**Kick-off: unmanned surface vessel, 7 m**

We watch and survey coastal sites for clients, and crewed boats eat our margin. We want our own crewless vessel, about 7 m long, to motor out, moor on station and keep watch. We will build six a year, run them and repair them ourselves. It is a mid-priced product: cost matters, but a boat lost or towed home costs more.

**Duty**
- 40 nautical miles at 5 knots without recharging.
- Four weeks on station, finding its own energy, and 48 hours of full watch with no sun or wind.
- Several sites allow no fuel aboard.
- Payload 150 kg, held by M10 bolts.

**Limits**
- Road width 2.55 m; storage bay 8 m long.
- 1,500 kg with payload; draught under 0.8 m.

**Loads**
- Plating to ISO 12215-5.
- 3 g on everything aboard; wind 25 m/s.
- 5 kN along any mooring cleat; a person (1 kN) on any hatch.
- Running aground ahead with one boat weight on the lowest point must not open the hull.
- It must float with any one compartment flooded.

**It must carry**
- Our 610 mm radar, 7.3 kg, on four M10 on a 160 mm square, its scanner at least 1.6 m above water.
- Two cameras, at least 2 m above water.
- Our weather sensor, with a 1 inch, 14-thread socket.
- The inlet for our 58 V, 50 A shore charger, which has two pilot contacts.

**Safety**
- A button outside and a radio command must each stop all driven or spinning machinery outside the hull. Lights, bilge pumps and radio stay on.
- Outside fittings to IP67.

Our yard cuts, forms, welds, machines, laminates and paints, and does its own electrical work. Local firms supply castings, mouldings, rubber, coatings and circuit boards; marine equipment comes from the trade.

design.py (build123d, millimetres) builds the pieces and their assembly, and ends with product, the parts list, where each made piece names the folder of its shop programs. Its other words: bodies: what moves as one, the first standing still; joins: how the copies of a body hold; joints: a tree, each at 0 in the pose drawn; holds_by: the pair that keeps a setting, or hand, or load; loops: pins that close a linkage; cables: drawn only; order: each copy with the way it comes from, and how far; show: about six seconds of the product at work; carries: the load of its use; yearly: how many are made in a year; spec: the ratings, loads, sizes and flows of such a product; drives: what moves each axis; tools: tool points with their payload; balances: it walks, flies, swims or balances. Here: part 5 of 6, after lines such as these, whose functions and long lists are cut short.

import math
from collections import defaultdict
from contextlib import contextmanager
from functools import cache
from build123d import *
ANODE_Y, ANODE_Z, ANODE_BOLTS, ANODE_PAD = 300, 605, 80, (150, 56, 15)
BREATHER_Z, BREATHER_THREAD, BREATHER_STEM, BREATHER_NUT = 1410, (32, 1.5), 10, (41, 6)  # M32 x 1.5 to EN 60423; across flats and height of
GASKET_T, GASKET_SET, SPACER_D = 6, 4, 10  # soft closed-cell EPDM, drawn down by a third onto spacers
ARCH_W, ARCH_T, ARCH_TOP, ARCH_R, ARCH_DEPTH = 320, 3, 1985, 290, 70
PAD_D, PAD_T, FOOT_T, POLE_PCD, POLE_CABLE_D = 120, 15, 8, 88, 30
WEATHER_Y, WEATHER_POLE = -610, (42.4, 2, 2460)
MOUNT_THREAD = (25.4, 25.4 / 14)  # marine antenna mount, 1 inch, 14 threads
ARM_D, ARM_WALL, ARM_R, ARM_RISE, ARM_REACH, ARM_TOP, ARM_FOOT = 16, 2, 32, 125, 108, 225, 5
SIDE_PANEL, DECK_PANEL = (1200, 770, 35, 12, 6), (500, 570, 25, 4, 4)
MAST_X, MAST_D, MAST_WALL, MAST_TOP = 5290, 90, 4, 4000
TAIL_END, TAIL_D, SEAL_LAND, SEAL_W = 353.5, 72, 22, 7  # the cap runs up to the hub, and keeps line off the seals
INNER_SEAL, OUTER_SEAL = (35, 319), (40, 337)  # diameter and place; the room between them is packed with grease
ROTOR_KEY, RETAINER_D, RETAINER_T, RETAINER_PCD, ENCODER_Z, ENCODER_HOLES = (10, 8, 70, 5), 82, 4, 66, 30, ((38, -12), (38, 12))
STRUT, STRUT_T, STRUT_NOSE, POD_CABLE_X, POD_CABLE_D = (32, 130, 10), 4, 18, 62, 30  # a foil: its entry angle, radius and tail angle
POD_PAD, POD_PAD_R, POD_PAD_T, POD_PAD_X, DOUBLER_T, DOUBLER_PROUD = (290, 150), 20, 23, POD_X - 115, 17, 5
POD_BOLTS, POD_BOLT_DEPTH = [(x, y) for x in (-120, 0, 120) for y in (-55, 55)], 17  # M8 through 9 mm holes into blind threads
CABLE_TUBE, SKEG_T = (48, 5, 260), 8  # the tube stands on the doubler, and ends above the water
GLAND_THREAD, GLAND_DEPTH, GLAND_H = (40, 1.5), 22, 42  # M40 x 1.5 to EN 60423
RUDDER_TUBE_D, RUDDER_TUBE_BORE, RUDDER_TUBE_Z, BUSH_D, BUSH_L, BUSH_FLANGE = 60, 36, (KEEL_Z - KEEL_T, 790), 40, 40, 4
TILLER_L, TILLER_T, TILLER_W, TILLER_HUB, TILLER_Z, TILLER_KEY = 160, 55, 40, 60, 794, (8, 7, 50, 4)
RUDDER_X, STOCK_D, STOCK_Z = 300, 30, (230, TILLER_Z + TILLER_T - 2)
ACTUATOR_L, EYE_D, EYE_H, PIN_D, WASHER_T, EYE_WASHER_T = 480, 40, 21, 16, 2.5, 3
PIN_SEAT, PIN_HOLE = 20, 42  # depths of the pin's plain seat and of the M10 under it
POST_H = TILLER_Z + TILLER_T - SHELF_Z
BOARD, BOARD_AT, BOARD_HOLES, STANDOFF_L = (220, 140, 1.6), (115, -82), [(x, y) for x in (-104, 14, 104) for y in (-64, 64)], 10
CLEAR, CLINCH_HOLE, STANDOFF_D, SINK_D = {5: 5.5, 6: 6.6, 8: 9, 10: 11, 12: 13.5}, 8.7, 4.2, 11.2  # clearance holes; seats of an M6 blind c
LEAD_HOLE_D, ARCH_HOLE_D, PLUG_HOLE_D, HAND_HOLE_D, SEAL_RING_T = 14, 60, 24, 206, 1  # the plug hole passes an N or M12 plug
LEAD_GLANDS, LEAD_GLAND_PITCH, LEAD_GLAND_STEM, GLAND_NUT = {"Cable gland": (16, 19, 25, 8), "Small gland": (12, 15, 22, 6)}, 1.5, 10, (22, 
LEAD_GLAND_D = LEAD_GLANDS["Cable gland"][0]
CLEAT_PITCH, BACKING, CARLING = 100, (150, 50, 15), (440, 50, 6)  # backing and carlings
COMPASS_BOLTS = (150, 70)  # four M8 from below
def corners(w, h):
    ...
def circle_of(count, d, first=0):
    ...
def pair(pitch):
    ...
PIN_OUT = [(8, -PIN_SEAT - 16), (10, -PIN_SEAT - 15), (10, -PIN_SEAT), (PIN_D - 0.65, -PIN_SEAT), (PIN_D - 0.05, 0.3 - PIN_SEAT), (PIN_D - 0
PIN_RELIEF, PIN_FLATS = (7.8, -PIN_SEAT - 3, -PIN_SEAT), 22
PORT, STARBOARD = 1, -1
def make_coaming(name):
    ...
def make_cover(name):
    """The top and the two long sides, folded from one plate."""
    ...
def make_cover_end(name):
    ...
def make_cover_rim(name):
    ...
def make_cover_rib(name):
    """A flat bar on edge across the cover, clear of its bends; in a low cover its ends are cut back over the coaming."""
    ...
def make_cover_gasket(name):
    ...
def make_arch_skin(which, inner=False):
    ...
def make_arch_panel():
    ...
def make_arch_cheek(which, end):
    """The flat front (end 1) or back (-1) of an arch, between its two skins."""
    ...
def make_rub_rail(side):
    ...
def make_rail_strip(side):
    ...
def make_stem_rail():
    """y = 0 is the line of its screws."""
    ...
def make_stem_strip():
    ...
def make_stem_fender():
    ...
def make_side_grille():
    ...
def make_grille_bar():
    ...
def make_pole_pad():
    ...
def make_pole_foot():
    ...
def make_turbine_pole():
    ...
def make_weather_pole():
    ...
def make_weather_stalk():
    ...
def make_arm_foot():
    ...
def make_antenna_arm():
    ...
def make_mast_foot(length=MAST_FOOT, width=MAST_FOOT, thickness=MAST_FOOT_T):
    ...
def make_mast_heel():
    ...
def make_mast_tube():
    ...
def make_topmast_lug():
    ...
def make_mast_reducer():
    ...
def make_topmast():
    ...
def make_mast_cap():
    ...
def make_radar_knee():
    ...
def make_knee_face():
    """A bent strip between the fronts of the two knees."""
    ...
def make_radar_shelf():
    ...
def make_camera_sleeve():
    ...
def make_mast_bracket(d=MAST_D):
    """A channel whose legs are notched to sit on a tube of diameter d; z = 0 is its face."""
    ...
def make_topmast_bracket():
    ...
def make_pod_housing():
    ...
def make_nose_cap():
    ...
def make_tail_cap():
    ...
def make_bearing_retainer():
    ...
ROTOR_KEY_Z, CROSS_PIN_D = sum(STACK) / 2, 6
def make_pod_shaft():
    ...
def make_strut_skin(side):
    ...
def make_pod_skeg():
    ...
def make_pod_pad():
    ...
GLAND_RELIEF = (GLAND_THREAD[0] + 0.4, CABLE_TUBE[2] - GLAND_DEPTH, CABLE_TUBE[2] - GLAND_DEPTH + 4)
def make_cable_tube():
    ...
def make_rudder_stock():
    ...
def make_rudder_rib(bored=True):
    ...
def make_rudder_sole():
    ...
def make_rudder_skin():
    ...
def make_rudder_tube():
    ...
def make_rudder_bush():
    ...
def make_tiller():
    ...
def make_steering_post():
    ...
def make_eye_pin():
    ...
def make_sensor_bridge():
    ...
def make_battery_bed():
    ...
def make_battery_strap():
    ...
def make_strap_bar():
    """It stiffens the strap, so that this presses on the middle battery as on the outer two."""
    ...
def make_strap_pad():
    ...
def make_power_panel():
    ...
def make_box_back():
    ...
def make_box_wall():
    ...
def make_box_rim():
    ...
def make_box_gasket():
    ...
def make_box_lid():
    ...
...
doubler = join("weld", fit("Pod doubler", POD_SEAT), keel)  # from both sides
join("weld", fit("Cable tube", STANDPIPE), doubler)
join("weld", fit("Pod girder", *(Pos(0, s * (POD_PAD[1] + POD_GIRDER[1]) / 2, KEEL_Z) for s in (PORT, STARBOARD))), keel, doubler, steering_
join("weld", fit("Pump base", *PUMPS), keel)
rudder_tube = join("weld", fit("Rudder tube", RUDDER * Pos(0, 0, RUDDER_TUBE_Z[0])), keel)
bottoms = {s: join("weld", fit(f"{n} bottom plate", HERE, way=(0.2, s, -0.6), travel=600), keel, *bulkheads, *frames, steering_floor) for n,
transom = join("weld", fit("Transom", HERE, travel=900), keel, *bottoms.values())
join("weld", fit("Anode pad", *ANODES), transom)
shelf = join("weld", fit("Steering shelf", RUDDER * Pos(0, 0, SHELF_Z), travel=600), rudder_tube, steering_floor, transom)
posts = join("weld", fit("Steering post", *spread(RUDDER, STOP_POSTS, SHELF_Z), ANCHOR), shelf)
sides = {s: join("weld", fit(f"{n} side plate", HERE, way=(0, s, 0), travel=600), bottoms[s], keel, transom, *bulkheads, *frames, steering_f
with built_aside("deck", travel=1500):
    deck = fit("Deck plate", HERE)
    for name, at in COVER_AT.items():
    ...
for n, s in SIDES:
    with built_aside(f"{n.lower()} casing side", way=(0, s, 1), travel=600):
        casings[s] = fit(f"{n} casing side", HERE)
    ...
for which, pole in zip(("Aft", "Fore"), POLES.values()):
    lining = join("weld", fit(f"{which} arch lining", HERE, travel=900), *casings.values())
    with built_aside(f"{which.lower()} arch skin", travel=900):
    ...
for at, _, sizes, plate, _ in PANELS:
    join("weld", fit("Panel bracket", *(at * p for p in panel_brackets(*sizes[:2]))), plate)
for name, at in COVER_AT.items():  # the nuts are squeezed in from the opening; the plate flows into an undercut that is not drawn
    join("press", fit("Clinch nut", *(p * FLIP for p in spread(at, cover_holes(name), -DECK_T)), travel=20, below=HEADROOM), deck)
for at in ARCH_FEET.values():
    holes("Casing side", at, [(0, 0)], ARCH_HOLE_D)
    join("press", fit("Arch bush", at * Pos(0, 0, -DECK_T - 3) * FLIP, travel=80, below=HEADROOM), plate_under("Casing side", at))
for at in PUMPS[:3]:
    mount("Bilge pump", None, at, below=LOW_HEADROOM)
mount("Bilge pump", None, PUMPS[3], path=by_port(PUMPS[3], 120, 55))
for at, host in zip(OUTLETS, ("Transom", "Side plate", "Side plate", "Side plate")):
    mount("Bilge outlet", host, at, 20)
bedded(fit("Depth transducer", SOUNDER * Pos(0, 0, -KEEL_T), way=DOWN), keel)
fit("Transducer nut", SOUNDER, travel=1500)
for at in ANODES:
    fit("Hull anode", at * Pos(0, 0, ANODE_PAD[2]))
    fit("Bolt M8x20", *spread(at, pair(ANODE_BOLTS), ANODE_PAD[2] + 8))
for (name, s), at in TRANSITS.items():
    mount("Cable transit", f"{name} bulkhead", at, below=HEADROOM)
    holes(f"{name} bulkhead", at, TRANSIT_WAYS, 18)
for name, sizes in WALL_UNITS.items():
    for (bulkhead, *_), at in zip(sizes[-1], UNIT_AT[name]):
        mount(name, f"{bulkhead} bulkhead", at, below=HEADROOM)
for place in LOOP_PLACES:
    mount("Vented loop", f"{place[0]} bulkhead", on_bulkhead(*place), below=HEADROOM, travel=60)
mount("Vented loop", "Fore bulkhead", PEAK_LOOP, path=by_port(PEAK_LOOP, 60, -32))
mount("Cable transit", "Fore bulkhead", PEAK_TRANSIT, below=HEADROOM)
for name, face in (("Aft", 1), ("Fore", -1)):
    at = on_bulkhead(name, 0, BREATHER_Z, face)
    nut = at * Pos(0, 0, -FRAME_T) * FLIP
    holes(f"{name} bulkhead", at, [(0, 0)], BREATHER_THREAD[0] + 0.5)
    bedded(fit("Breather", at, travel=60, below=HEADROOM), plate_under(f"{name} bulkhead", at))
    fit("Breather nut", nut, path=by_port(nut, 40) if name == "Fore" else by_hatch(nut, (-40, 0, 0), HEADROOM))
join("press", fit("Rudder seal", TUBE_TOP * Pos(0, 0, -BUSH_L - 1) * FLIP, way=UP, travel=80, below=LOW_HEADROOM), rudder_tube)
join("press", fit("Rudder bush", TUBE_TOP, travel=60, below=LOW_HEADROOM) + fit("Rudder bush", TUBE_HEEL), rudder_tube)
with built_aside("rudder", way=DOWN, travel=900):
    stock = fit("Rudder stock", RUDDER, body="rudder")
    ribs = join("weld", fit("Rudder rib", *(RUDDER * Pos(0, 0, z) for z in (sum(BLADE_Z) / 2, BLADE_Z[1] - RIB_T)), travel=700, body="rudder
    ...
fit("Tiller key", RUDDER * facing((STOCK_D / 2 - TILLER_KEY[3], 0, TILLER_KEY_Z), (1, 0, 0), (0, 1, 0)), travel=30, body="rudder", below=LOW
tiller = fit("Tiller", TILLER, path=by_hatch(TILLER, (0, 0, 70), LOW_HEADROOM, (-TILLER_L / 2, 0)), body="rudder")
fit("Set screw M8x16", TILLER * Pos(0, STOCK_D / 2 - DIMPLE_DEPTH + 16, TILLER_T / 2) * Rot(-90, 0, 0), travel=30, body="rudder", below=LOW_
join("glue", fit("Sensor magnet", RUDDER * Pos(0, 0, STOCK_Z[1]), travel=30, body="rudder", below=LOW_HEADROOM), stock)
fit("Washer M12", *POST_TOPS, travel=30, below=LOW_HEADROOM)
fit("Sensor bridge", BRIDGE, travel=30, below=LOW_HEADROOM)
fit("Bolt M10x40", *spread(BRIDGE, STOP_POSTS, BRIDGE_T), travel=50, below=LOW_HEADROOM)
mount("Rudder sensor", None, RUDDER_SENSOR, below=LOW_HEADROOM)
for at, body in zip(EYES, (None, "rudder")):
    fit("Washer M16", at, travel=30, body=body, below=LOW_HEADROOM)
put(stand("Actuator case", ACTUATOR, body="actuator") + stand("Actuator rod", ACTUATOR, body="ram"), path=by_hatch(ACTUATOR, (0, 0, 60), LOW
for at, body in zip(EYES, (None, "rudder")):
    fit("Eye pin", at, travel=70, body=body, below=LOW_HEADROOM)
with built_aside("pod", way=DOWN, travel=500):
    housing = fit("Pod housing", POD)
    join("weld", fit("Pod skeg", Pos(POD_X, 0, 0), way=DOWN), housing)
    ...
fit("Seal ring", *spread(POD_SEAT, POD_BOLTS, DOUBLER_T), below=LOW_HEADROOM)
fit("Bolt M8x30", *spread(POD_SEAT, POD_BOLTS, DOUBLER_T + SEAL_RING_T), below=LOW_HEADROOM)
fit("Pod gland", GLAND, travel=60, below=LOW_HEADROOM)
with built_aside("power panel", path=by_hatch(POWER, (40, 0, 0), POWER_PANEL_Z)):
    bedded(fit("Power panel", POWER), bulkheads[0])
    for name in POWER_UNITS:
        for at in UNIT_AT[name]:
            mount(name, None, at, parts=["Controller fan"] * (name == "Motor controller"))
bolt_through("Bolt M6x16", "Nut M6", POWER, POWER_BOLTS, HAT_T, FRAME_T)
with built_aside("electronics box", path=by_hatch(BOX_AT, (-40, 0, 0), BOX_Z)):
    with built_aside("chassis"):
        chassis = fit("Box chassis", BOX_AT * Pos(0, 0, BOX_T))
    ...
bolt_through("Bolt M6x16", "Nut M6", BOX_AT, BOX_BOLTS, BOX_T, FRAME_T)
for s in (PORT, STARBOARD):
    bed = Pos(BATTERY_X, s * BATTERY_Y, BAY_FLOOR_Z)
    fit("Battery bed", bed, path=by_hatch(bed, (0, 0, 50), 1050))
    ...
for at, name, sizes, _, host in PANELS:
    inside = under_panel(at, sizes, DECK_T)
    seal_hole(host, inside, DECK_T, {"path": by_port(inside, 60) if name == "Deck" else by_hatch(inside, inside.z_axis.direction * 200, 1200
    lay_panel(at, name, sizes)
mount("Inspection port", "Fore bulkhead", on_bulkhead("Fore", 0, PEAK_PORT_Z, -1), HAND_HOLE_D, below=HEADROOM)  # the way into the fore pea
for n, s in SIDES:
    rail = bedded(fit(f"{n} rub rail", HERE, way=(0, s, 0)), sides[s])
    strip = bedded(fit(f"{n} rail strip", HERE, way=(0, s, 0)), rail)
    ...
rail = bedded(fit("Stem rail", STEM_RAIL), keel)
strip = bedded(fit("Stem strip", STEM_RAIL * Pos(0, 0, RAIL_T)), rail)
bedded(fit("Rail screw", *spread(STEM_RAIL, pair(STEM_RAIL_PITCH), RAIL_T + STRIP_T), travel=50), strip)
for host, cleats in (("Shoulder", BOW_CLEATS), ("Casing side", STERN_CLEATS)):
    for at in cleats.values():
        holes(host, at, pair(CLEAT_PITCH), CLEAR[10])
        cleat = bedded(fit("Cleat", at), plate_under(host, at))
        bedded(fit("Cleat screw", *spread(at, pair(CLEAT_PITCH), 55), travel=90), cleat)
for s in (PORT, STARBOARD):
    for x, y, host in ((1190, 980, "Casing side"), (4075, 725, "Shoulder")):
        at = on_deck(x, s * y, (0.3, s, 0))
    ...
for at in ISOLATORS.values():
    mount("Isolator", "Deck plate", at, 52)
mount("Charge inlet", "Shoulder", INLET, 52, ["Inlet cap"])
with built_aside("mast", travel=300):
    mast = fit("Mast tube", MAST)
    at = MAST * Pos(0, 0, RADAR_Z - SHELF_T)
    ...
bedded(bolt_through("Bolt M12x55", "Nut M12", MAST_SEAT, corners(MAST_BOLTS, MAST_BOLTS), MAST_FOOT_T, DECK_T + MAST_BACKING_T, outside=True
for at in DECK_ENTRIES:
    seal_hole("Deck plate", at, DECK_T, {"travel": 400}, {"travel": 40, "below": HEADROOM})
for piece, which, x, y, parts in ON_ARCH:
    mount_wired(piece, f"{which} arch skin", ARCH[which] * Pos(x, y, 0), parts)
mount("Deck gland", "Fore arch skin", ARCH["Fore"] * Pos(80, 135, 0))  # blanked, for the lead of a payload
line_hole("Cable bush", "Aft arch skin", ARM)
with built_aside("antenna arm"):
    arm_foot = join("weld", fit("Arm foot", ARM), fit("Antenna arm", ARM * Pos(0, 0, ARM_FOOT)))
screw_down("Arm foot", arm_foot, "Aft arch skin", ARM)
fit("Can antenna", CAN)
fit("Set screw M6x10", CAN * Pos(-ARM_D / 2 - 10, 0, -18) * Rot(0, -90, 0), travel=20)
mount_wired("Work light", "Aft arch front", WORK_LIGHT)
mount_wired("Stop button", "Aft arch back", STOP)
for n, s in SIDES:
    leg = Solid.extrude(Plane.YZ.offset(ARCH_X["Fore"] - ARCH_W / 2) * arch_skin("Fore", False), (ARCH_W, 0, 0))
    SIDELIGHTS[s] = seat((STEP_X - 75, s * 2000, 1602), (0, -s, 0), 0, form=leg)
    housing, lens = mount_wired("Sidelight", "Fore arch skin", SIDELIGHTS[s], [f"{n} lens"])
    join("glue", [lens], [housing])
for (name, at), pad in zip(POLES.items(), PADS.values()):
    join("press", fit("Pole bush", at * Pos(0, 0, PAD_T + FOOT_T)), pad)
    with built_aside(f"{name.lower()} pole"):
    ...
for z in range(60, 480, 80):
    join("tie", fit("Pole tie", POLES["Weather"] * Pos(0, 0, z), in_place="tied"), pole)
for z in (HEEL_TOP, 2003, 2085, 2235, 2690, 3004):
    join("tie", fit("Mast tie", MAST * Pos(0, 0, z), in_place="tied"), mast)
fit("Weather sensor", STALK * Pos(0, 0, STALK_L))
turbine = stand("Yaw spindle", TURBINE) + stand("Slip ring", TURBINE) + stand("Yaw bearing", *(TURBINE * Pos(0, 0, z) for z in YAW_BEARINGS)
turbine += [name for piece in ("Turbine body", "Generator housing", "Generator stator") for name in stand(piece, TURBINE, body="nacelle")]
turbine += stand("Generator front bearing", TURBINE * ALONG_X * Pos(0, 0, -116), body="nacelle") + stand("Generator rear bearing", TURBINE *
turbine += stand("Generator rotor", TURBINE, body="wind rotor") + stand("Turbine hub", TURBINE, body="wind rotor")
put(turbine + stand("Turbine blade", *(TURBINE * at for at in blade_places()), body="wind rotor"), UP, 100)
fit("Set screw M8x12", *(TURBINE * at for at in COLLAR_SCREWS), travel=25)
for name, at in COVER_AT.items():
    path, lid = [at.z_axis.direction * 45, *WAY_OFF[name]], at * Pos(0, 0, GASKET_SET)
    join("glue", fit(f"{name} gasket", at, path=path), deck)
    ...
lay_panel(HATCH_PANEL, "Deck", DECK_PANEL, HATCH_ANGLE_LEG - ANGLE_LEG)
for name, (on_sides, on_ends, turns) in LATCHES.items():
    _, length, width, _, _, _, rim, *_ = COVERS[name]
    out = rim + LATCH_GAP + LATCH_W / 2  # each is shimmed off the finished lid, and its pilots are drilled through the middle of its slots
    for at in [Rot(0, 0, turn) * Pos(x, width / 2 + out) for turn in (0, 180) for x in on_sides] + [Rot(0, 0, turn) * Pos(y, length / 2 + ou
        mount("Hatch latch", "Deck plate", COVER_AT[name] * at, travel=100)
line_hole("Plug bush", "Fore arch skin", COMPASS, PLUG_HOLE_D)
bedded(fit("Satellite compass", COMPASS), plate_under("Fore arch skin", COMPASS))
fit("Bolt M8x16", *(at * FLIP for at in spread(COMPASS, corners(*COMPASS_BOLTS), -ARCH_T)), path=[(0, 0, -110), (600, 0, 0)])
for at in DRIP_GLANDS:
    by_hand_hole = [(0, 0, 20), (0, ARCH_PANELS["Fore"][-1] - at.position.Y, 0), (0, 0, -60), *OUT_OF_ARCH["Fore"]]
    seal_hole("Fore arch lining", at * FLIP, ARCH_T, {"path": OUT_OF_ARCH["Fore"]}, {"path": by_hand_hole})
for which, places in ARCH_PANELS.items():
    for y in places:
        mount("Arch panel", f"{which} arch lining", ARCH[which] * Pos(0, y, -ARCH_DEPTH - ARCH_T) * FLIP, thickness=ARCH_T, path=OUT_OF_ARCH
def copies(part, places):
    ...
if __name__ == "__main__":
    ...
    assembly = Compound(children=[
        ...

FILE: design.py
        *copies(make_cover_rib("Casing cover"), AT["Casing cover rib"]),  # Casing cover rib
        *copies(make_coaming("Fore hatch"), AT["Fore hatch coaming"]),  # Fore hatch coaming
        *copies(make_cover_gasket("Fore hatch"), AT["Fore hatch gasket"]),  # Fore hatch gasket
        *copies(make_cover("Fore hatch"), AT["Fore hatch"]),  # Fore hatch
        *copies(make_cover_end("Fore hatch"), AT["Fore hatch end"]),  # Fore hatch end
        *copies(make_cover_rim("Fore hatch"), AT["Fore hatch rim"]),  # Fore hatch rim
        *copies(make_cover_rib("Fore hatch"), AT["Fore hatch rib"]),  # Fore hatch rib
        *copies(make_coaming("Aft hatch"), AT["Aft hatch coaming"]),  # Aft hatch coaming
        *copies(make_cover_gasket("Aft hatch"), AT["Aft hatch gasket"]),  # Aft hatch gasket
        *copies(make_cover("Aft hatch"), AT["Aft hatch"]),  # Aft hatch
        *copies(make_cover_end("Aft hatch"), AT["Aft hatch end"]),  # Aft hatch end
        *copies(make_cover_rim("Aft hatch"), AT["Aft hatch rim"]),  # Aft hatch rim
        *copies(make_cover_rib("Aft hatch"), AT["Aft hatch rib"]),  # Aft hatch rib
        *copies(make_arch_skin("Fore"), AT["Fore arch skin"]),  # Fore arch skin
        *copies(make_arch_skin("Fore", inner=True), AT["Fore arch lining"]),  # Fore arch lining
        *copies(make_arch_cheek("Fore", 1), AT["Fore arch front"]),  # Fore arch front
        *copies(make_arch_cheek("Fore", -1), AT["Fore arch back"]),  # Fore arch back
        *copies(make_arch_skin("Aft"), AT["Aft arch skin"]),  # Aft arch skin
        *copies(make_arch_skin("Aft", inner=True), AT["Aft arch lining"]),  # Aft arch lining
        *copies(make_arch_cheek("Aft", 1), AT["Aft arch front"]),  # Aft arch front
        *copies(make_arch_cheek("Aft", -1), AT["Aft arch back"]),  # Aft arch back
        *copies(make_arch_panel(), AT["Arch panel"]),  # Arch panel
        *copies(make_rub_rail(PORT), AT["Port rub rail"]),  # Port rub rail
        *copies(make_rub_rail(STARBOARD), AT["Starboard rub rail"]),  # Starboard rub rail
        *copies(make_rail_strip(PORT), AT["Port rail strip"]),  # Port rail strip
        *copies(make_rail_strip(STARBOARD), AT["Starboard rail strip"]),  # Starboard rail strip

        *copies(make_stem_rail(), AT["Stem rail"]),  # Stem rail
        *copies(make_stem_strip(), AT["Stem strip"]),  # Stem strip
        *copies(make_stem_fender(), AT["Stem fender"]),  # Stem fender
        *copies(make_side_grille(), AT["Side grille"]),  # Side grille
        *copies(make_grille_bar(), AT["Grille bar"]),  # Grille bar
        *copies(make_pole_pad(), AT["Pole pad"]),  # Pole pad
        *copies(make_pole_foot(), AT["Pole foot"]),  # Pole foot
        *copies(make_turbine_pole(), AT["Turbine pole"]),  # Turbine pole
        *copies(make_weather_pole(), AT["Weather pole"]),  # Weather pole
        *copies(make_weather_stalk(), AT["Weather stalk"]),  # Weather stalk
        *copies(make_arm_foot(), AT["Arm foot"]),  # Arm foot
        *copies(make_antenna_arm(), AT["Antenna arm"]),  # Antenna arm
        *copies(make_mast_foot(), AT["Mast foot"]),  # Mast foot
        *copies(make_mast_heel(), AT["Mast heel"]),  # Mast heel
        *copies(make_radar_knee(), AT["Radar knee"]),  # Radar knee
        *copies(make_knee_face(), AT["Knee face"]),  # Knee face
        *copies(make_radar_shelf(), AT["Radar shelf"]),  # Radar shelf
        *copies(make_mast_bracket(), AT["Mast bracket"]),  # Mast bracket
        *copies(make_topmast_bracket(), AT["Topmast bracket"]),  # Topmast bracket
        *copies(make_mast_tube(), AT["Mast tube"]),  # Mast tube
        *copies(make_topmast(), AT["Topmast"]),  # Topmast
        *copies(make_topmast_lug(), AT["Topmast lug"]),  # Topmast lug
        *copies(make_mast_reducer(), AT["Mast reducer"]),  # Mast reducer
        *copies(make_mast_cap(), AT["Mast cap"]),  # Mast cap
        *copies(make_camera_sleeve(), AT["Camera sleeve"]),  # Camera sleeve
        *copies(make_pod_housing(), AT["Pod housing"]),  # Pod housing
        *copies(make_nose_cap(), AT["Nose cap"]),  # Nose cap
        *copies(make_tail_cap(), AT["Tail cap"]),  # Tail cap
        *copies(make_cable_tube(), AT["Cable tube"]),  # Cable tube
        *copies(make_strut_skin(PORT), AT["Port strut skin"]),  # Port strut skin
        *copies(make_strut_skin(STARBOARD), AT["Starboard strut skin"]),  # Starboard strut skin
        *copies(make_pod_skeg(), AT["Pod skeg"]),  # Pod skeg
        *copies(make_pod_pad(), AT["Pod pad"]),  # Pod pad
        *copies(make_pod_gasket(), AT["Pod gasket"]),  # Pod gasket
        *copies(make_pod_shaft(), AT["Pod shaft"]),  # Pod shaft
        *copies(make_bearing_retainer(), AT["Bearing retainer"]),  # Bearing retainer
        *copies(make_rudder_stock(), AT["Rudder stock"]),  # Rudder stock
        *copies(make_rudder_rib(), AT["Rudder rib"]),  # Rudder rib
        *copies(make_rudder_sole(), AT["Rudder sole"]),  # Rudder sole
        *copies(make_rudder_skin(), AT["Rudder skin"]),  # Rudder skin
        *copies(make_eye_pin(), AT["Eye pin"]),  # Eye pin
        *copies(make_rudder_tube(), AT["Rudder tube"]),  # Rudder tube
        *copies(make_steering_post(), AT["Steering post"]),  # Steering post
        *copies(make_tiller(), AT["Tiller"]),  # Tiller
        *copies(make_rudder_bush(), AT["Rudder bush"]),  # Rudder bush
        *copies(make_sensor_bridge(), AT["Sensor bridge"]),  # Sensor bridge
        *copies(make_battery_bed(), AT["Battery bed"]),  # Battery bed
        *copies(make_battery_strap(), AT["Battery strap"]),  # Battery strap
        *copies(make_strap_bar(), AT["Strap bar"]),  # Strap bar
        *copies(make_strap_pad(), AT["Strap pad"]),  # Strap pad
        *copies(make_power_panel(), AT["Power panel"]),  # Power panel
        *copies(make_box_back(), AT["Box back"]),  # Box back
        *copies(make_box_wall(), AT["Box wall"]),  # Box wall
        *copies(make_box_rim(), AT["Box rim"]),  # Box rim
        *copies(make_box_lid(), AT["Box lid"]),  # Box lid
        *copies(make_box_chassis(), AT["Box chassis"]),  # Box chassis
        *copies(make_box_gasket(), AT["Box gasket"]),  # Box gasket
        *copies(make_stop_board(), AT["Stop board"]),  # Stop board
        *copies(make_hex_bolt(6, 16), AT["Bolt M6x16"]),  # Bolt M6x16
        *copies(make_hex_bolt(8, 16), AT["Bolt M8x16"]),  # Bolt M8x16
        *copies(make_hex_bolt(8, 20), AT["Bolt M8x20"]),  # Bolt M8x20
        *copies(make_hex_bolt(8, 30), AT["Bolt M8x30"]),  # Bolt M8x30
        *copies(make_hex_bolt(8, 40), AT["Bolt M8x40"]),  # Bolt M8x40
        *copies(make_hex_bolt(8, 60), AT["Bolt M8x60"]),  # Bolt M8x60
        *copies(make_hex_bolt(10, 20), AT["Bolt M10x20"]),  # Bolt M10x20
        *copies(make_hex_bolt(10, 40), AT["Bolt M10x40"]),  # Bolt M10x40
        *copies(make_hex_bolt(12, 55), AT["Bolt M12x55"]),  # Bolt M12x55
        *copies(make_lock_nut(5), AT["Nut M5"]),  # Nut M5
        *copies(make_lock_nut(6), AT["Nut M6"]),  # Nut M6
        *copies(make_lock_nut(8), AT["Nut M8"]),  # Nut M8
        *copies(make_lock_nut(12), AT["Nut M12"]),  # Nut M12
        *copies(make_socket_screw(3, 6), AT["Screw M3x6"]),  # Screw M3x6
        *copies(make_socket_screw(3, 8), AT["Screw M3x8"]),  # Screw M3x8
        *copies(make_socket_screw(5, 12), AT["Screw M5x12"]),  # Screw M5x12
        *copies(make_set_screw(6, 10), AT["Set screw M6x10"]),  # Set screw M6x10
        *copies(make_set_screw(8, 12), AT["Set screw M8x12"]),  # Set screw M8x12
        *copies(make_set_screw(8, 16), AT["Set screw M8x16"]),  # Set screw M8x16
        *copies(make_socket_screw(10, 75), AT["Cleat screw"]),  # Cleat screw
        *copies(make_countersunk_screw(20), AT["Cap screw"]),  # Cap screw
        *copies(make_button_screw(6, 20), AT["Cover screw"]),  # Cover screw
        *copies(make_button_screw(5, 20), AT["Screw M5x20"]),  # Screw M5x20
        *copies(make_ring(5.3, 15, 1.2), AT["Washer M5"]),  # Washer M5
        *copies(make_ring(6.4, 18, 1.6), AT["Washer M6"]),  # Washer M6
        *copies(make_button_screw(5, 16), AT["Screw M5x16"]),  # Screw M5x16
        *copies(make_tapping_screw(4.8, 13), AT["Fitting screw"]),  # Fitting screw
        *copies(make_tapping_screw(5.5, 38), AT["Rail screw"]),  # Rail screw
        *copies(make_tapping_screw(6.3, 25), AT["Fender screw"]),  # Fender screw
        *copies(make_ring(13, 24, WASHER_T), AT["Washer M12"]),  # Washer M12
        *copies(make_ring(17, 30, EYE_WASHER_T), AT["Washer M16"]),  # Washer M16
        *copies(make_ring(8.7, 14, SEAL_RING_T), AT["Seal ring"]),  # Seal ring
        *copies(make_ring(6.4, SPACER_D, GASKET_SET), AT["Gasket spacer"]),  # Gasket spacer
        *copies(make_clinch_nut(), AT["Clinch nut"]),  # Clinch nut
        *copies(make_ring(3, STANDOFF_D, STANDOFF_L), AT["Standoff"]),  # Standoff
        *copies(make_dowel(CROSS_PIN_D, 40), AT["Drive pin"]),  # Drive pin
        *copies(make_ring(19, 34, 3), AT["Thrust washer"]),  # Thrust washer
        *copies(make_key(ROTOR_KEY), AT["Rotor key"]),  # Rotor key
        *copies(make_key(TILLER_KEY), AT["Tiller key"]),  # Tiller key
        *copies(make_circlip(23.9, 31, 1.2), AT["Tail circlip"]),  # Tail circlip
        *copies(make_circlip(30.3, 38, 1.5), AT["Rotor circlip"]),  # Rotor circlip
        *copies(make_bearing_ring(20, 28.6, 14), AT["Nose bearing inner ring"]),  # Nose bearing inner ring
        *copies(make_bearing_ring(29.2, 47, 14), AT["Nose bearing outer ring"]),  # Nose bearing outer ring
        *copies(make_bearing_ring(25, 33.6, 15), AT["Tail bearing inner ring"]),  # Tail bearing inner ring
        *copies(make_bearing_ring(34.2, 52, 15), AT["Tail bearing outer ring"]),  # Tail bearing outer ring
        *copies(make_o_ring(135), AT["Nose O-ring"]),  # Nose O-ring
        *copies(make_o_ring(129), AT["Tail O-ring"]),  # Tail O-ring
        *copies(make_shaft_seal(SEAL_LAND, OUTER_SEAL[0]), AT["Shaft seal"]),  # Shaft seal
        *copies(make_shaft_seal(SEAL_LAND, INNER_SEAL[0]), AT["Inner shaft seal"]),  # Inner shaft seal
        *copies(make_shaft_seal(STOCK_D, BUSH_D), AT["Rudder seal"]),  # Rudder seal
        *copies(make_stator(), AT["Motor stator"]),  # Motor stator
        *copies(make_rotor(), AT["Motor rotor"]),  # Motor rotor
        *copies(make_ring(27.05, 46, 8), AT["Encoder ring"]),  # Encoder ring
        *copies(make_encoder_head(), AT["Encoder head"]),  # Encoder head
        *copies(make_leak_probe(), AT["Leak probe"]),  # Leak probe
        *copies(make_pod_gland(), AT["Pod gland"]),  # Pod gland
        *copies(make_propeller(), AT["Propeller"]),  # Propeller
        *copies(make_shaft_anode(), AT["Shaft anode"]),  # Shaft anode
        *copies(make_actuator_case(), AT["Actuator case"]),  # Actuator case
        *copies(make_actuator_rod(), AT["Actuator rod"]),  # Actuator rod
        *copies(make_rudder_sensor(), AT["Rudder sensor"]),  # Rudder sensor
        *copies(make_magnet(), AT["Sensor magnet"]),  # Sensor magnet
        *copies(make_hull_anode(), AT["Hull anode"]),  # Hull anode
        *copies(make_transducer(), AT["Depth transducer"]),  # Depth transducer
        *copies(make_transducer_nut(), AT["Transducer nut"]),  # Transducer nut
        *copies(make_cased_unit("Solar controller"), AT["Solar controller"]),  # Solar controller
        *copies(make_cased_unit("Turbine controller"), AT["Turbine controller"]),  # Turbine controller
        *copies(make_cased_unit("Charge converter"), AT["Charge converter"]),  # Charge converter
        *copies(make_cased_unit("Service busbar"), AT["Service busbar"]),  # Service busbar
        *copies(make_cased_unit("Fuse block"), AT["Fuse block"]),  # Fuse block
        *copies(make_cased_unit("Service fuse"), AT["Service fuse"]),  # Service fuse
        *copies(make_cased_unit("Main fuse"), AT["Main fuse"]),  # Main fuse
        *copies(make_cased_unit("Sense fuse"), AT["Sense fuse"]),  # Sense fuse
        *copies(make_cased_unit("Contactor"), AT["Contactor"]),  # Contactor
        *copies(make_cased_unit("Charge contactor"), AT["Charge contactor"]),  # Charge contactor
        *copies(make_cased_unit("Motor controller"), AT["Motor controller"]),  # Motor controller
        *copies(make_controller_fan(), AT["Controller fan"]),  # Controller fan
        *copies(make_cased_unit("Shunt"), AT["Shunt"]),  # Shunt
        *copies(make_cased_unit("Precharge unit"), AT["Precharge unit"]),  # Precharge unit
        *copies(make_cased_unit("Energy monitor"), AT["Energy monitor"]),  # Energy monitor
        *copies(make_cased_unit("Turbine brake"), AT["Turbine brake"]),  # Turbine brake
        *copies(make_cased_unit("Bilge panel"), AT["Bilge panel"]),  # Bilge panel
        *copies(make_cased_unit("Bus supply"), AT["Bus supply"]),  # Bus supply
        *copies(make_cased_unit("Mission computer"), AT["Mission computer"]),  # Mission computer
        *copies(make_cased_unit("Autopilot"), AT["Autopilot"]),  # Autopilot
        *copies(make_cased_unit("Network switch"), AT["Network switch"]),  # Network switch
        *copies(make_cased_unit("Modem"), AT["Modem"]),  # Modem
        *copies(make_cased_unit("Radio stop"), AT["Radio stop"]),  # Radio stop
        *copies(make_cased_unit("Switching module"), AT["Switching module"]),  # Switching module
        *copies(make_cased_unit("AIS transponder"), AT["AIS transponder"]),  # AIS transponder
        *copies(make_cased_unit("Bus block"), AT["Bus block"]),  # Bus block
        *copies(make_cased_unit("Mast switch"), AT["Mast switch"]),  # Mast switch
        *copies(make_battery(), AT["Propulsion battery"]),  # Propulsion battery
        *copies(make_battery(), AT["Service battery"]),  # Service battery
        *copies(make_pole_cover(), AT["Plus pole cover"]),  # Plus pole cover
        *copies(make_pole_cover(), AT["Minus pole cover"]),  # Minus pole cover
        *copies(make_lead_gland("Cable gland"), AT["Cable gland"]),  # Cable gland
        *copies(make_lead_gland("Small gland"), AT["Small gland"]),  # Small gland
        *copies(make_gland_nut(), AT["Gland nut"]),  # Gland nut
        *copies(make_cable_bush(LEAD_HOLE_D, 8.2, 10), AT["Cable bush"]),  # Cable bush
        *copies(make_cable_bush(POLE_CABLE_D, 20, 2 * PAD_T + FOOT_T + ARCH_T), AT["Pole bush"]),  # Pole bush
        *copies(make_cable_bush(ARCH_HOLE_D, 54, 9), AT["Arch bush"]),  # Arch bush
        *copies(make_cable_bush(PLUG_HOLE_D, 8.2, 10), AT["Plug bush"]),  # Plug bush
        *copies(make_cable_bush(POD_CABLE_D, 26, 8), AT["Pod bush"]),  # Pod bush
        *copies(make_inspection_port(), AT["Inspection port"]),  # Inspection port
        *copies(make_cable_transit(), AT["Cable transit"]),  # Cable transit
        *copies(make_bilge_pump(), AT["Bilge pump"]),  # Bilge pump
        *copies(make_bilge_outlet(), AT["Bilge outlet"]),  # Bilge outlet
        *copies(make_vented_loop(), AT["Vented loop"]),  # Vented loop
        *copies(make_isolator(), AT["Isolator"]),  # Isolator
        *copies(make_vent(), AT["Vent"]),  # Vent
        *copies(make_breather(), AT["Breather"]),  # Breather
        *copies(make_gland_nut(BREATHER_THREAD[0], *BREATHER_NUT), AT["Breather nut"]),  # Breather nut
        *copies(make_stop_button(), AT["Stop button"]),  # Stop button
        *copies(make_panel_frame(*SIDE_PANEL), AT["Side panel frame"]),  # Side panel frame
        *copies(make_panel_cells(*SIDE_PANEL), AT["Side panel cells"]),  # Side panel cells
        *copies(make_panel_frame(*DECK_PANEL), AT["Deck panel frame"]),  # Deck panel frame
        *copies(make_panel_cells(*DECK_PANEL), AT["Deck panel cells"]),  # Deck panel cells
        *copies(make_cleat(), AT["Cleat"]),  # Cleat
        *copies(make_pad_eye(), AT["Pad eye"]),  # Pad eye
        *copies(make_hatch_latch(), AT["Hatch latch"]),  # Hatch latch
        *copies(make_hatch_knob(), AT["Hatch knob"]),  # Hatch knob
        *copies(make_charge_inlet(), AT["Charge inlet"]),  # Charge inlet
        *copies(make_inlet_cap(), AT["Inlet cap"]),  # Inlet cap
        *copies(make_satellite_compass(), AT["Satellite compass"]),  # Satellite compass
        *copies(make_gnss_antenna(), AT["GNSS antenna"]),  # GNSS antenna
        *copies(make_whip_antenna(), AT["Whip antenna"]),  # Whip antenna
        *copies(make_rod_base(), AT["Rod antenna"]),  # Rod antenna
        *copies(make_rod_antenna(), AT["Rod radiator"]),  # Rod radiator
        *copies(make_patch_antenna(), AT["Patch antenna"]),  # Patch antenna
        *copies(make_can_antenna(), AT["Can antenna"]),  # Can antenna
        *copies(make_lamp_post(), AT["Lamp post"]),  # Lamp post
        *copies(make_lamp_lens(), AT["Lamp lens"]),  # Lamp lens
        *copies(make_small_housing("Horn", 68, 56, 44), AT["Horn"]),  # Horn
        *copies(make_work_light(), AT["Work light"]),  # Work light
        *copies(make_puck("Daylight sensor", 40, 22), AT["Daylight sensor"]),  # Daylight sensor
        *copies(make_puck("Deck gland", 50, 36), AT["Deck gland"]),  # Deck gland
        *copies(make_sidelight_body(), AT["Sidelight"]),  # Sidelight
        *copies(make_sidelight_lens(), AT["Port lens"]),  # Port lens
        *copies(make_sidelight_lens(), AT["Starboard lens"]),  # Starboard lens
        *copies(make_weather_sensor(), AT["Weather sensor"]),  # Weather sensor
        *copies(make_cable_tie(WEATHER_POLE[0]), AT["Pole tie"]),  # Pole tie
        *copies(make_cable_tie(MAST_D), AT["Mast tie"]),  # Mast tie
        *copies(make_camera_box(), AT["Camera box"]),  # Camera box
        *copies(make_camera(), AT["Camera"]),  # Camera
        *copies(make_camera_window(), AT["Camera window"]),  # Camera window
        *copies(make_radio_unit(), AT["Radio unit"]),  # Radio unit
        *copies(make_sector_antenna(), AT["Sector antenna"]),  # Sector antenna
        *copies(make_radar_base(), AT["Radar base"]),  # Radar base
        *copies(make_radar_scanner(), AT["Radar scanner"]),  # Radar scanner
        *copies(make_radome(), AT["Radome"]),  # Radome
        *copies(make_yaw_spindle(), AT["Yaw spindle"]),  # Yaw spindle
        *copies(make_slip_ring(), AT["Slip ring"]),  # Slip ring
        *copies(make_ring(25.05, 47, 12), AT["Yaw bearing"]),  # Yaw bearing
        *copies(make_turbine_body(), AT["Turbine body"]),  # Turbine body
        *copies(make_generator_housing(), AT["Generator housing"]),  # Generator housing
        *copies(make_generator_stator(), AT["Generator stator"]),  # Generator stator
        *copies(make_ring(17.05, 40, 12), AT["Generator front bearing"]),  # Generator front bearing
        *copies(make_ring(12.05, 28, 8), AT["Generator rear bearing"]),  # Generator rear bearing
        *copies(make_generator_rotor(), AT["Generator rotor"]),  # Generator rotor
        *copies(make_turbine_hub(), AT["Turbine hub"]),  # Turbine hub
        *copies(make_turbine_blade(), AT["Turbine blade"]),  # Turbine blade
    ])

PLATE, BAR, TUBE, STAINLESS, EPDM, FOAM = "aluminium 5052-H32", "aluminium 6061-T6", "aluminium 6063-T6", "stainless steel 316", "rubber EPDM", "foam"  # the foam is closed-cell EPDM
SHELL_PLATE = "aluminium 5083"
GREY, PALE, BLACK, WHITE, RUBBER = "#a0a09e paint", "#b9b9b7 paint", "#1e2122 paint", "white paint", "black rubber"
TURBINE_UNIT = "wind turbine 24 V 420 W, 1150 mm rotor, with slip ring"
RADAR_UNIT = "radome radar 24 V 30 W, 610 mm, with scanner gear motor"
CAMERA_UNIT = "network camera 24 V 8 W IP67, power over Ethernet, with junction box"
MOTOR_UNIT = "frameless brushless motor 48 V 6 kW, 25 N m at 2300 rpm, with Hall sensors and thermistor"
CONTROLLER_UNIT = "fan-cooled brushless motor controller 48 V, 150 A rated, 300 A peak, CAN, with enable input"
ACTUATOR_UNIT = "linear screw actuator 24 V 2 kN 20 mm/s, 200 stroke, self-locking, with ball eyes, limit switches and CAN driver"


def made(folder, material, finish, **more):
    return {"folder": folder, "material": material, "finish": finish, **more}


def bought(what, finish=None, grams=None, **more):
    return {key: value for key, value in {"bought": what, "finish": finish, "grams": grams, **more}.items() if value}


def a4(what):
    return bought(what, "stainless steel", material=STAINLESS)


def threads_at(d, pitch, points, z0, z1):
    return [{"male": False, "d": d, "pitch": pitch, "from": [x, y, z0], "to": [x, y, z1]} for x, y in points]


def gland_thread(name):
    return [{"male": True, "d": LEAD_GLANDS[name][0], "pitch": LEAD_GLAND_PITCH, "from": [0, 0, 0], "to": [0, 0, -LEAD_GLAND_STEM]}]


product = {
    "name": "Unmanned surface vessel, 7 m",
    "yearly": 6,
    "pieces": {
        "Keel plate": made("keel_plate", SHELL_PLATE, BLACK),
        "Port bottom plate": made("port_bottom_plate", SHELL_PLATE, BLACK),
        "Starboard bottom plate": made("starboard_bottom_plate", SHELL_PLATE, BLACK),
        "Port side plate": made("port_side_plate", SHELL_PLATE, GREY),
        "Starboard side plate": made("starboard_side_plate", SHELL_PLATE, GREY),
        "Transom": made("transom", SHELL_PLATE, GREY),
        "Deck plate": made("deck_plate", SHELL_PLATE, GREY),
        "Port casing side": made("port_casing_side", SHELL_PLATE, GREY),
        "Starboard casing side": made("starboard_casing_side", SHELL_PLATE, GREY),
        "Port shoulder": made("port_shoulder", SHELL_PLATE, GREY),
        "Starboard shoulder": made("starboard_shoulder", SHELL_PLATE, GREY),
        "Aft bulkhead": made("aft_bulkhead", PLATE, GREY),
        "Main bulkhead": made("main_bulkhead", PLATE, GREY),
        "Fore bulkhead": made("fore_bulkhead", PLATE, GREY),
        "Frame A": made("frame_a", PLATE, "aluminium"),
        "Frame B": made("frame_b", PLATE, "aluminium"),
        "Frame C": made("frame_c", PLATE, "aluminium"),
        "Frame D": made("frame_d", PLATE, "aluminium"),
        "Frame E": made("frame_e", PLATE, "aluminium"),
        "Frame F": made("frame_f", PLATE, "aluminium"),
        "Steering floor": made("steering_floor", PLATE, "aluminium"),
        "Steering shelf": made("steering_shelf", PLATE, "aluminium"),
        "Cable tray": made("cable_tray", PLATE, "aluminium"),
        "Payload sole": made("payload_sole", PLATE, "aluminium"),
        "Pump base": made("pump_base", PLATE, "aluminium"),
        "Cleat backing": made("cleat_backing", PLATE, "aluminium", threads=threads_at(10, 1.5, pair(CLEAT_PITCH), 0, BACKING[2])),
        "Mast backing": made("mast_backing", PLATE, "aluminium"),
        "Pod doubler": made("pod_doubler", PLATE, BLACK),
        "Pod girder": made("pod_girder", PLATE, "aluminium"),
        "Anode pad": made("anode_pad", PLATE, BLACK, threads=threads_at(8, 1.25, pair(ANODE_BOLTS), 0, ANODE_PAD[2])),
        "Deck girder": made("deck_girder", PLATE, "aluminium"),
        "Deck beam": made("deck_beam", PLATE, "aluminium"),
        "Girder": made("girder", TUBE, "aluminium"),
        "Girder sleeve": made("girder_sleeve", BAR, "aluminium"),
        "Pole backing": made("pole_backing", PLATE, "aluminium", threads=threads_at(8, 1.25, circle_of(4, POLE_PCD, 45), 0, PAD_T)),
        "Bow carling": made("bow_carling", PLATE, "aluminium"),
        "Stern carling": made("stern_carling", PLATE, "aluminium"),
        "Panel bracket": made("panel_bracket", TUBE, GREY),
        "Hatch bracket": made("hatch_bracket", TUBE, GREY),
        "Casing cover coaming": made("casing_cover_coaming", PLATE, GREY),
        "Casing cover gasket": made("casing_cover_gasket", FOAM, RUBBER),
        "Casing cover": made("casing_cover", PLATE, GREY),
        "Casing cover end": made("casing_cover_end", PLATE, GREY),
        "Casing cover rim": made("casing_cover_rim", PLATE, GREY),
        "Casing cover rib": made("casing_cover_rib", PLATE, GREY),
        "Fore hatch coaming": made("fore_hatch_coaming", PLATE, GREY),
        "Fore hatch gasket": made("fore_hatch_gasket", FOAM, RUBBER),
        "Fore hatch": made("fore_hatch", PLATE, GREY),
        "Fore hatch end": made("fore_hatch_end", PLATE, GREY),

        "Fore hatch rim": made("fore_hatch_rim", PLATE, GREY),
        "Fore hatch rib": made("fore_hatch_rib", PLATE, GREY),
        "Aft hatch coaming": made("aft_hatch_coaming", PLATE, GREY),
        "Aft hatch gasket": made("aft_hatch_gasket", FOAM, RUBBER),
        "Aft hatch": made("aft_hatch", PLATE, GREY),
        "Aft hatch end": made("aft_hatch_end", PLATE, GREY),
        "Aft hatch rim": made("aft_hatch_rim", PLATE, GREY),
        "Aft hatch rib": made("aft_hatch_rib", PLATE, GREY),
        "Fore arch skin": made("fore_arch_skin", PLATE, GREY),
        "Fore arch lining": made("fore_arch_lining", PLATE, GREY),
        "Fore arch front": made("fore_arch_front", PLATE, GREY),
        "Fore arch back": made("fore_arch_back", PLATE, GREY),
        "Aft arch skin": made("aft_arch_skin", PLATE, GREY),
        "Aft arch lining": made("aft_arch_lining", PLATE, GREY),
        "Aft arch front": made("aft_arch_front", PLATE, GREY),
        "Aft arch back": made("aft_arch_back", PLATE, GREY),
        "Arch panel": made("arch_panel", PLATE, GREY),
        "Port rub rail": made("port_rub_rail", EPDM, "#3f4447 rubber"),
        "Starboard rub rail": made("starboard_rub_rail", EPDM, "#3f4447 rubber"),
        "Port rail strip": made("port_rail_strip", PLATE, "#77797a paint"),
        "Starboard rail strip": made("starboard_rail_strip", PLATE, "#77797a paint"),
        "Stem rail": made("stem_rail", EPDM, "#3f4447 rubber"),
        "Stem strip": made("stem_strip", PLATE, "#77797a paint"),
        "Stem fender": made("stem_fender", EPDM, RUBBER),
        "Side grille": made("side_grille", STAINLESS, "#55585a paint"),
        "Grille bar": made("grille_bar", STAINLESS, "stainless steel"),
        "Pole pad": made("pole_pad", PLATE, GREY),
        "Pole foot": made("pole_foot", STAINLESS, "stainless steel"),
        "Turbine pole": made("turbine_pole", STAINLESS, "stainless steel"),
        "Weather pole": made("weather_pole", STAINLESS, "stainless steel"),
        "Weather stalk": made("weather_stalk", STAINLESS, "stainless steel"),
        "Arm foot": made("arm_foot", STAINLESS, "stainless steel"),
        "Antenna arm": made("antenna_arm", STAINLESS, "stainless steel"),
        "Mast foot": made("mast_foot", PLATE, PALE),
        "Mast heel": made("mast_heel", BAR, PALE),
        "Radar knee": made("radar_knee", PLATE, PALE),
        "Knee face": made("knee_face", PLATE, PALE),
        "Radar shelf": made("radar_shelf", PLATE, PALE),
        "Mast bracket": made("mast_bracket", PLATE, PALE),
        "Topmast bracket": made("topmast_bracket", PLATE, PALE),
        "Mast tube": made("mast_tube", BAR, PALE),
        "Topmast": made("topmast", BAR, PALE),
        "Topmast lug": made("topmast_lug", PLATE, PALE),
        "Mast reducer": made("mast_reducer", BAR, PALE),
        "Mast cap": made("mast_cap", BAR, PALE),
        "Camera sleeve": made("camera_sleeve", TUBE, WHITE),
        "Pod housing": made("pod_housing", BAR, BLACK),
        "Nose cap": made("nose_cap", BAR, BLACK),
        "Tail cap": made("tail_cap", BAR, BLACK),
        "Cable tube": made("cable_tube", BAR, BLACK, threads=threads_at(*GLAND_THREAD, [(0, 0)], GLAND_RELIEF[2], CABLE_TUBE[2])),
        "Port strut skin": made("port_strut_skin", SHELL_PLATE, BLACK),
        "Starboard strut skin": made("starboard_strut_skin", SHELL_PLATE, BLACK),
        "Pod skeg": made("pod_skeg", PLATE, BLACK),
        "Pod pad": made("pod_pad", PLATE, BLACK, threads=threads_at(8, 1.25, POD_BOLTS, POD_PAD_T - POD_BOLT_DEPTH, POD_PAD_T)),
        "Pod shaft": made("pod_shaft", STAINLESS, "stainless steel"),
        "Bearing retainer": made("bearing_retainer", STAINLESS, "stainless steel"),
        "Rudder stock": made("rudder_stock", STAINLESS, "stainless steel"),
        "Rudder rib": made("rudder_rib", STAINLESS, "stainless steel"),
        "Rudder sole": made("rudder_sole", STAINLESS, "stainless steel"),
        "Rudder skin": made("rudder_skin", STAINLESS, "stainless steel"),
        "Eye pin": made("eye_pin", STAINLESS, "stainless steel", threads=[{"male": True, "d": 10, "pitch": 1.5, "from": [0, 0, PIN_RELIEF[1]], "to": [0, 0, PIN_OUT[0][1]]}]),
        "Rudder tube": made("rudder_tube", BAR, "aluminium"),
        "Steering post": made("steering_post", BAR, "aluminium", threads=threads_at(10, 1.5, [(0, 0)], POST_H - PIN_SEAT, POST_H - PIN_HOLE)),
        "Tiller": made("tiller", BAR, "aluminium", threads=threads_at(10, 1.5, [(TILLER_L, 0)], TILLER_T - PIN_SEAT, TILLER_T - PIN_HOLE)),
        "Rudder bush": made("rudder_bush", "acetal (POM)", "white plastic"),
        "Sensor bridge": made("sensor_bridge", PLATE, "aluminium"),
        "Battery bed": made("battery_bed", PLATE, "aluminium"),
        "Battery strap": made("battery_strap", PLATE, "aluminium"),
        "Strap bar": made("strap_bar", TUBE, "aluminium"),
        "Strap pad": made("strap_pad", FOAM, RUBBER),
        "Power panel": made("power_panel", PLATE, "aluminium"),
        "Box back": made("box_back", PLATE, "aluminium"),
        "Box wall": made("box_wall", PLATE, "aluminium"),
        "Box rim": made("box_rim", PLATE, "aluminium"),
        "Box lid": made("box_lid", PLATE, "aluminium"),
        "Box chassis": made("box_chassis", PLATE, "aluminium"),
        "Box gasket": made("box_gasket", FOAM, RUBBER),
        "Stop board": made("stop_board", "FR4", "green plastic"),
        "Bolt M6x16": a4("ISO4017 M6x16"),
        "Bolt M8x16": a4("ISO4017 M8x16"),
        "Bolt M8x20": a4("ISO4017 M8x20"),
        "Bolt M8x30": a4("ISO4017 M8x30"),
        "Bolt M8x40": a4("ISO4017 M8x40"),
        "Bolt M8x60": a4("ISO4017 M8x60"),
        "Bolt M10x20": a4("ISO4017 M10x20"),
        "Bolt M10x40": a4("ISO4017 M10x40"),
        "Bolt M12x55": a4("ISO4017 M12x55"),
        "Nut M5": a4("ISO7040 M5"),
        "Nut M6": a4("ISO7040 M6"),
        "Nut M8": a4("ISO7040 M8"),
        "Nut M12": a4("ISO7040 M12"),
        "Screw M3x6": a4("ISO4762 M3x6"),
        "Screw M3x8": a4("ISO4762 M3x8"),
        "Screw M5x12": a4("ISO4762 M5x12"),
        "Set screw M6x10": a4("ISO4026 M6x10"),
        "Set screw M8x12": a4("ISO4026 M8x12"),
        "Set screw M8x16": a4("ISO4026 M8x16"),
        "Cleat screw": a4("ISO4762 M10x75"),
        "Cap screw": a4("ISO10642 M5x20"),
        "Cover screw": a4("ISO7380 M6x20"),
        "Screw M5x20": a4("ISO7380 M5x20"),
        "Washer M5": a4("large washer 5.3 x 15 x 1.2"),
        "Washer M6": a4("large washer 6.4 x 18 x 1.6"),
        "Screw M5x16": a4("ISO7380 M5x16"),
        "Fitting screw": a4("TAPPING 4.8x13"),
        "Rail screw": a4("TAPPING 5.5x38"),
        "Fender screw": a4("TAPPING 6.3x25"),
        "Washer M12": a4("ISO7089 M12"),
        "Washer M16": a4("ISO7089 M16"),
        "Seal ring": a4("bonded seal M8, 8.7 x 14 x 1"),
        "Gasket spacer": bought("spacer 6.4 x 10 x 4", "stainless steel", material="stainless steel 316"),
        "Clinch nut": bought("blind self-clinching nut M6", "stainless steel", material="stainless steel 316", threads=threads_at(6, 1, [(0, 0)], -0.9, 9)),
        "Standoff": a4("STANDOFF M3x10"),
        "Drive pin": a4("ISO2338 6x40"),
        "Thrust washer": a4("washer 19 x 34 x 3"),
        "Rotor key": a4("parallel key DIN 6885 A 10 x 8 x 70"),
        "Tiller key": a4("parallel key DIN 6885 A 8 x 7 x 50"),
        "Tail circlip": bought("circlip DIN 471 25 x 1.2", "steel", 2, flexible=True, material="spring steel"),
        "Rotor circlip": bought("circlip DIN 471 32 x 1.5", "steel", 5, flexible=True, material="spring steel"),
        "Nose bearing inner ring": bought("BEARING 6204"),
        "Nose bearing outer ring": bought("BEARING 6204"),
        "Tail bearing inner ring": bought("BEARING 6205"),
        "Tail bearing outer ring": bought("BEARING 6205"),
        "Nose O-ring": bought("ORING 135x3", material="rubber NBR"),
        "Tail O-ring": bought("ORING 129x3", material="rubber NBR"),
        "Pod gasket": bought("O-ring 240 x 4", RUBBER, material=EPDM),
        "Shaft seal": bought("radial shaft seal 22 x 40 x 7", "black rubber", 12, material="rubber NBR"),
        "Inner shaft seal": bought("radial shaft seal 22 x 35 x 7", "black rubber", 9, material="rubber NBR"),
        "Rudder seal": bought("radial shaft seal 30 x 40 x 7", "black rubber", 7, material="rubber NBR"),
        "Motor stator": bought(MOTOR_UNIT, "copper", 7600),
        "Motor rotor": bought(MOTOR_UNIT, "steel", 3300),
        "Encoder ring": bought("magnetic encoder ring 27 x 46", "black plastic", 30),
        "Encoder head": bought("magnetic encoder read head 5 V", "green plastic", 10),
        "Leak probe": bought("water leak probe 24 V", "black plastic", 10),
        "Pod gland": bought("cable gland M40 x 1.5 IP68, five-way insert", "black plastic", 70, threads=[{"male": True, "d": GLAND_THREAD[0], "pitch": GLAND_THREAD[1], "from": [0, 0, 0], "to": [0, 0, -13]}]),
        "Propeller": bought("three-blade propeller 260 x 150 with pin drive", "black paint", 900, material="aluminium A356"),
        "Shaft anode": bought("propeller nut anode M12", "zinc", 330, material="zinc", threads=threads_at(12, 1.75, [(0, 0)], 17, 32)),
        "Actuator case": bought(ACTUATOR_UNIT, "#2b2d30 paint", 3400),
        "Actuator rod": bought(ACTUATOR_UNIT, "chrome", 700),
        "Rudder sensor": bought("absolute Hall angle sensor 5 V", "black plastic", 45),
        "Sensor magnet": bought("disc magnet N42 10 x 5, diametrically magnetised", "chrome", 3),
        "Hull anode": bought("hull anode 150 x 56", "zinc", 950, material="zinc"),
        "Depth transducer": bought("through-hull depth transducer 51 mm, NMEA 2000, 12 V 2 W", "black plastic", 400, threads=[{"male": True, "d": 51, "pitch": 2, "from": [0, 0, 0], "to": [0, 0, 70]}]),
        "Transducer nut": bought("hull nut 51 x 2", "black plastic", 45, threads=threads_at(51, 2, [(0, 0)], 0, 16)),
        "Solar controller": bought("MPPT solar charge controller 24 V 15 A, with data port", "#1f66b0 plastic", 600),
        "Turbine controller": bought("wind charge controller 24 V 420 W, with electric brake and data port", "#2b2d30 paint", 1900),
        "Charge converter": bought("isolated two-way DC converter 24 V to 51.2 V 800 W, with CAN port", "#1f66b0 paint", 1800),
        "Service busbar": bought("covered busbar 150 A, 12 studs", "black plastic", 400),
        "Fuse block": bought("covered fuse block 100 A, four fused ways", "black plastic", 260),
        "Service fuse": bought("fuse 50 A in a covered holder", "black plastic", 120),
        "Main fuse": bought("class T fuse 200 A in a covered holder", "black plastic", 300),
        "Sense fuse": bought("ceramic fuse 1 A, 250 V DC, breaking 10 kA, in a covered holder", "black plastic", 30),
        "Contactor": bought("sealed contactor 250 A with mirror contact, coil 24 V 2 W", "black plastic", 450),
        "Charge contactor": bought("sealed contactor 80 A, normally open, coil 24 V 2 W", "black plastic", 200),
        "Motor controller": bought(CONTROLLER_UNIT, "aluminium", 3800),
        "Controller fan": bought(CONTROLLER_UNIT, "black plastic", 120),
        "Shunt": bought("battery monitor shunt 500 A, with sense input and isolated data port", "brass", 350),
        "Precharge unit": bought("precharge relay 10 ohm 100 W for 60 V, with fuse, link sensing and coil output, control 24 V 1 W", "aluminium", 280),
        "Energy monitor": bought("battery and charger monitor 24 V 2 W IP67, isolated data ports, NMEA 2000", "#1f66b0 plastic", 600),
        "Turbine brake": bought("sealed three-pole contactor 40 A, normally closed, coil 24 V 3 W", "#c9c9c4 plastic", 450),
        "Bilge panel": bought("bilge pump monitor 24 V IP67, four fused pump ways and a horn output, NMEA 2000", "#c9c9c4 plastic", 450),
        "Bus supply": bought("isolated DC converter 24 V to 12 V 36 W IP67, current-limited", "aluminium", 250),
        "Mission computer": bought("fanless computer 24 V 30 W", "#2b2d30 paint", 1900),
        "Autopilot": bought("autopilot with inertial unit and GNSS receiver 24 V 3 W, three CAN ports", "#d9661f plastic", 300),
        "Network switch": bought("Ethernet switch 24 V 5 W", "#2b2d30 paint", 400),
        "Modem": bought("satellite and LTE modem 24 V 8 W", "aluminium", 350),
        "Radio stop": bought("safety radio receiver 24 V 1 W, two closed contacts, aerial socket", "yellow plastic", 150),
        "Switching module": bought("CAN switching module 24 V IP67, eight channels with electronic fuses", "#c9c9c4 plastic", 800),
        "AIS transponder": bought("AIS class B transponder 24 V 6 W IP67", "#2b2d30 plastic", 400),
        "Bus block": bought("NMEA 2000 bus block IP67, ten M12 ports, terminated", "black plastic", 240),
        "Mast switch": bought("Ethernet switch 24 V 5 W IP67, five ports with 24 V power over Ethernet", "#c9c9c4 paint", 900),
        "Propulsion battery": bought("lithium iron phosphate battery 51.2 V 100 Ah with protection, fuse, thermistors and CAN ports", "#1f4f8f plastic", 42000),
        "Service battery": bought("lithium iron phosphate battery 25.6 V 200 Ah with protection, fuse, thermistors and CAN ports", "#33383d plastic", 40000),
        "Plus pole cover": bought("battery pole cover, red", "red rubber", 20, material="rubber EPDM"),
        "Minus pole cover": bought("battery pole cover, black", "black rubber", 20, material="rubber EPDM"),
        "Cable gland": bought("cable gland M16 x 1.5 IP68 for 5 to 10 mm, with sealing washer", "black plastic", 9, material="PA6", threads=gland_thread("Cable gland")),
        "Small gland": bought("cable gland M12 x 1.5 IP68 for 3.5 to 7 mm, with sealing washer", "black plastic", 5, material="PA6", threads=gland_thread("Small gland")),
        "Gland nut": bought("gland lock nut M16 x 1.5", "black plastic", 2, material="PA6", threads=threads_at(LEAD_GLAND_D, LEAD_GLAND_PITCH, [(0, 0)], 0, GLAND_NUT[1])),
        "Cable bush": bought("cable bush for a 14 mm hole", "black rubber", 1, material="rubber EPDM"),
        "Pole bush": bought("cable bush for a 30 mm hole", "black rubber", 20, material="rubber EPDM"),
        "Arch bush": bought("cable bush for a 60 mm hole", "black rubber", 6, material="rubber EPDM"),
        "Plug bush": bought("split cable bush for a 24 mm hole", "black rubber", 4, material="rubber EPDM"),
        "Pod bush": bought("short cable bush for a 30 mm hole", "black rubber", 2, material="rubber EPDM"),
        "Inspection port": bought("watertight inspection port 200 mm", "white plastic", 380),
        "Cable transit": bought("six-way sealed cable transit IP67", "black plastic", 160),
        "Bilge pump": bought("bilge pump 24 V 40 W with level switch", "red plastic", 550),
        "Bilge outlet": bought("flanged hull outlet 19 mm with flap", "black plastic", 30),
        "Vented loop": bought("vented loop 19 mm", "white plastic", 110),
        "Isolator": bought("battery isolator switch 58 V 275 A IP67", "red plastic", 260),
        "Vent": bought("deck vent 100 mm with self-closing float", "#a3a3a1 plastic", 550),
        "Breather": bought("pressure-equalising membrane vent M32 x 1.5 IP68, 16 l/min at 12 mbar, with sealing washer", "black plastic", 25, material="PA6",
                           threads=[{"male": True, "d": BREATHER_THREAD[0], "pitch": BREATHER_THREAD[1], "from": [0, 0, 0], "to": [0, 0, -BREATHER_STEM]}]),
        "Breather nut": bought("gland lock nut M32 x 1.5", "black plastic", 5, material="PA6", threads=threads_at(*BREATHER_THREAD, [(0, 0)], 0, BREATHER_NUT[1])),
        "Stop button": bought("latching emergency stop switch IP67, two normally closed contacts, 24 V 3 A", "red plastic", 180),
        "Side panel frame": bought("solar module 165 W 36 V, 72 cells", "#e4e6e6 paint", 3000, material="aluminium 6063-T6"),
        "Side panel cells": bought("solar module 165 W 36 V, 72 cells", "#333f4d plastic", 8000),
        "Deck panel frame": bought("solar module 45 W 36 V, 16 cells cut in quarters", "#4a4d48 paint", 900, material="aluminium 6063-T6"),
        "Deck panel cells": bought("solar module 45 W 36 V, 16 cells cut in quarters", "#333f4d plastic", 2500),
        "Cleat": bought("mooring cleat 270 mm", "stainless steel", 950, material="stainless steel 316"),
        "Pad eye": bought("pad eye 84 mm", "stainless steel", 130, material="stainless steel 316"),
        "Hatch latch": bought("compression hatch latch with slotted foot", "stainless steel", 190, material="stainless steel 316"),
        "Hatch knob": bought("pull knob M5", "stainless steel", 25, material="stainless steel 316", threads=threads_at(5, 0.8, [(0, 0)], 0, 16)),
        "Charge inlet": bought("DC charge inlet 58 V 50 A IP67 with two pilot contacts", "stainless steel", 450),
        "Inlet cap": bought("DC charge inlet 58 V 50 A IP67 with two pilot contacts", "#2f9fd0 plastic", 30),
        "Satellite compass": bought("satellite compass 12 V 5 W, NMEA 2000", "white plastic", 2800, threads=threads_at(8, 1.25, corners(*COMPASS_BOLTS), 0, 20)),
        "GNSS antenna": bought("GNSS antenna", "white plastic", 250),
        "Whip antenna": bought("AIS whip antenna", "white plastic", 250),
        "Rod antenna": bought("UHF rod antenna", "black plastic", 300),
        "Rod radiator": bought("UHF rod antenna", "white plastic", 90),
        "Patch antenna": bought("satellite patch antenna on a stalk", "white plastic", 400),
        "Can antenna": bought("LTE can antenna", "white plastic", 600, threads=[{"male": False, "d": 6, "pitch": 1, "from": [-ARM_D / 2, 0, -18], "to": [-18, 0, -18]}]),
        "Lamp post": bought("all-round LED light 24 V 3 W on a post", "white plastic", 450),
        "Lamp lens": bought("all-round LED light 24 V 3 W on a post", "#26292c plastic", 150),
        "Horn": bought("horn 24 V 30 W", "#77797a plastic", 300),
        "Work light": bought("LED work light 24 V 10 W", "black plastic", 200),
        "Daylight sensor": bought("daylight sensor 24 V IP67", "white plastic", 40),
        "Deck gland": bought("deck gland, blanked", "#3d4036 plastic", 60),
        "Sidelight": bought("LED sidelight 24 V 2 W", "black plastic", 120),
        "Port lens": bought("LED sidelight 24 V 2 W", "#c0281e plastic", 40),

        "Starboard lens": bought("LED sidelight 24 V 2 W", "#17a08f plastic", 40),
        "Weather sensor": bought("ultrasonic weather sensor 12 V 2 W, NMEA 2000", "white plastic", 300, threads=threads_at(*MOUNT_THREAD, [(0, 0)], -22, 0)),
        "Pole tie": bought("cable tie 8 x 200", "black plastic", 2, material="PA6", flexible=True),
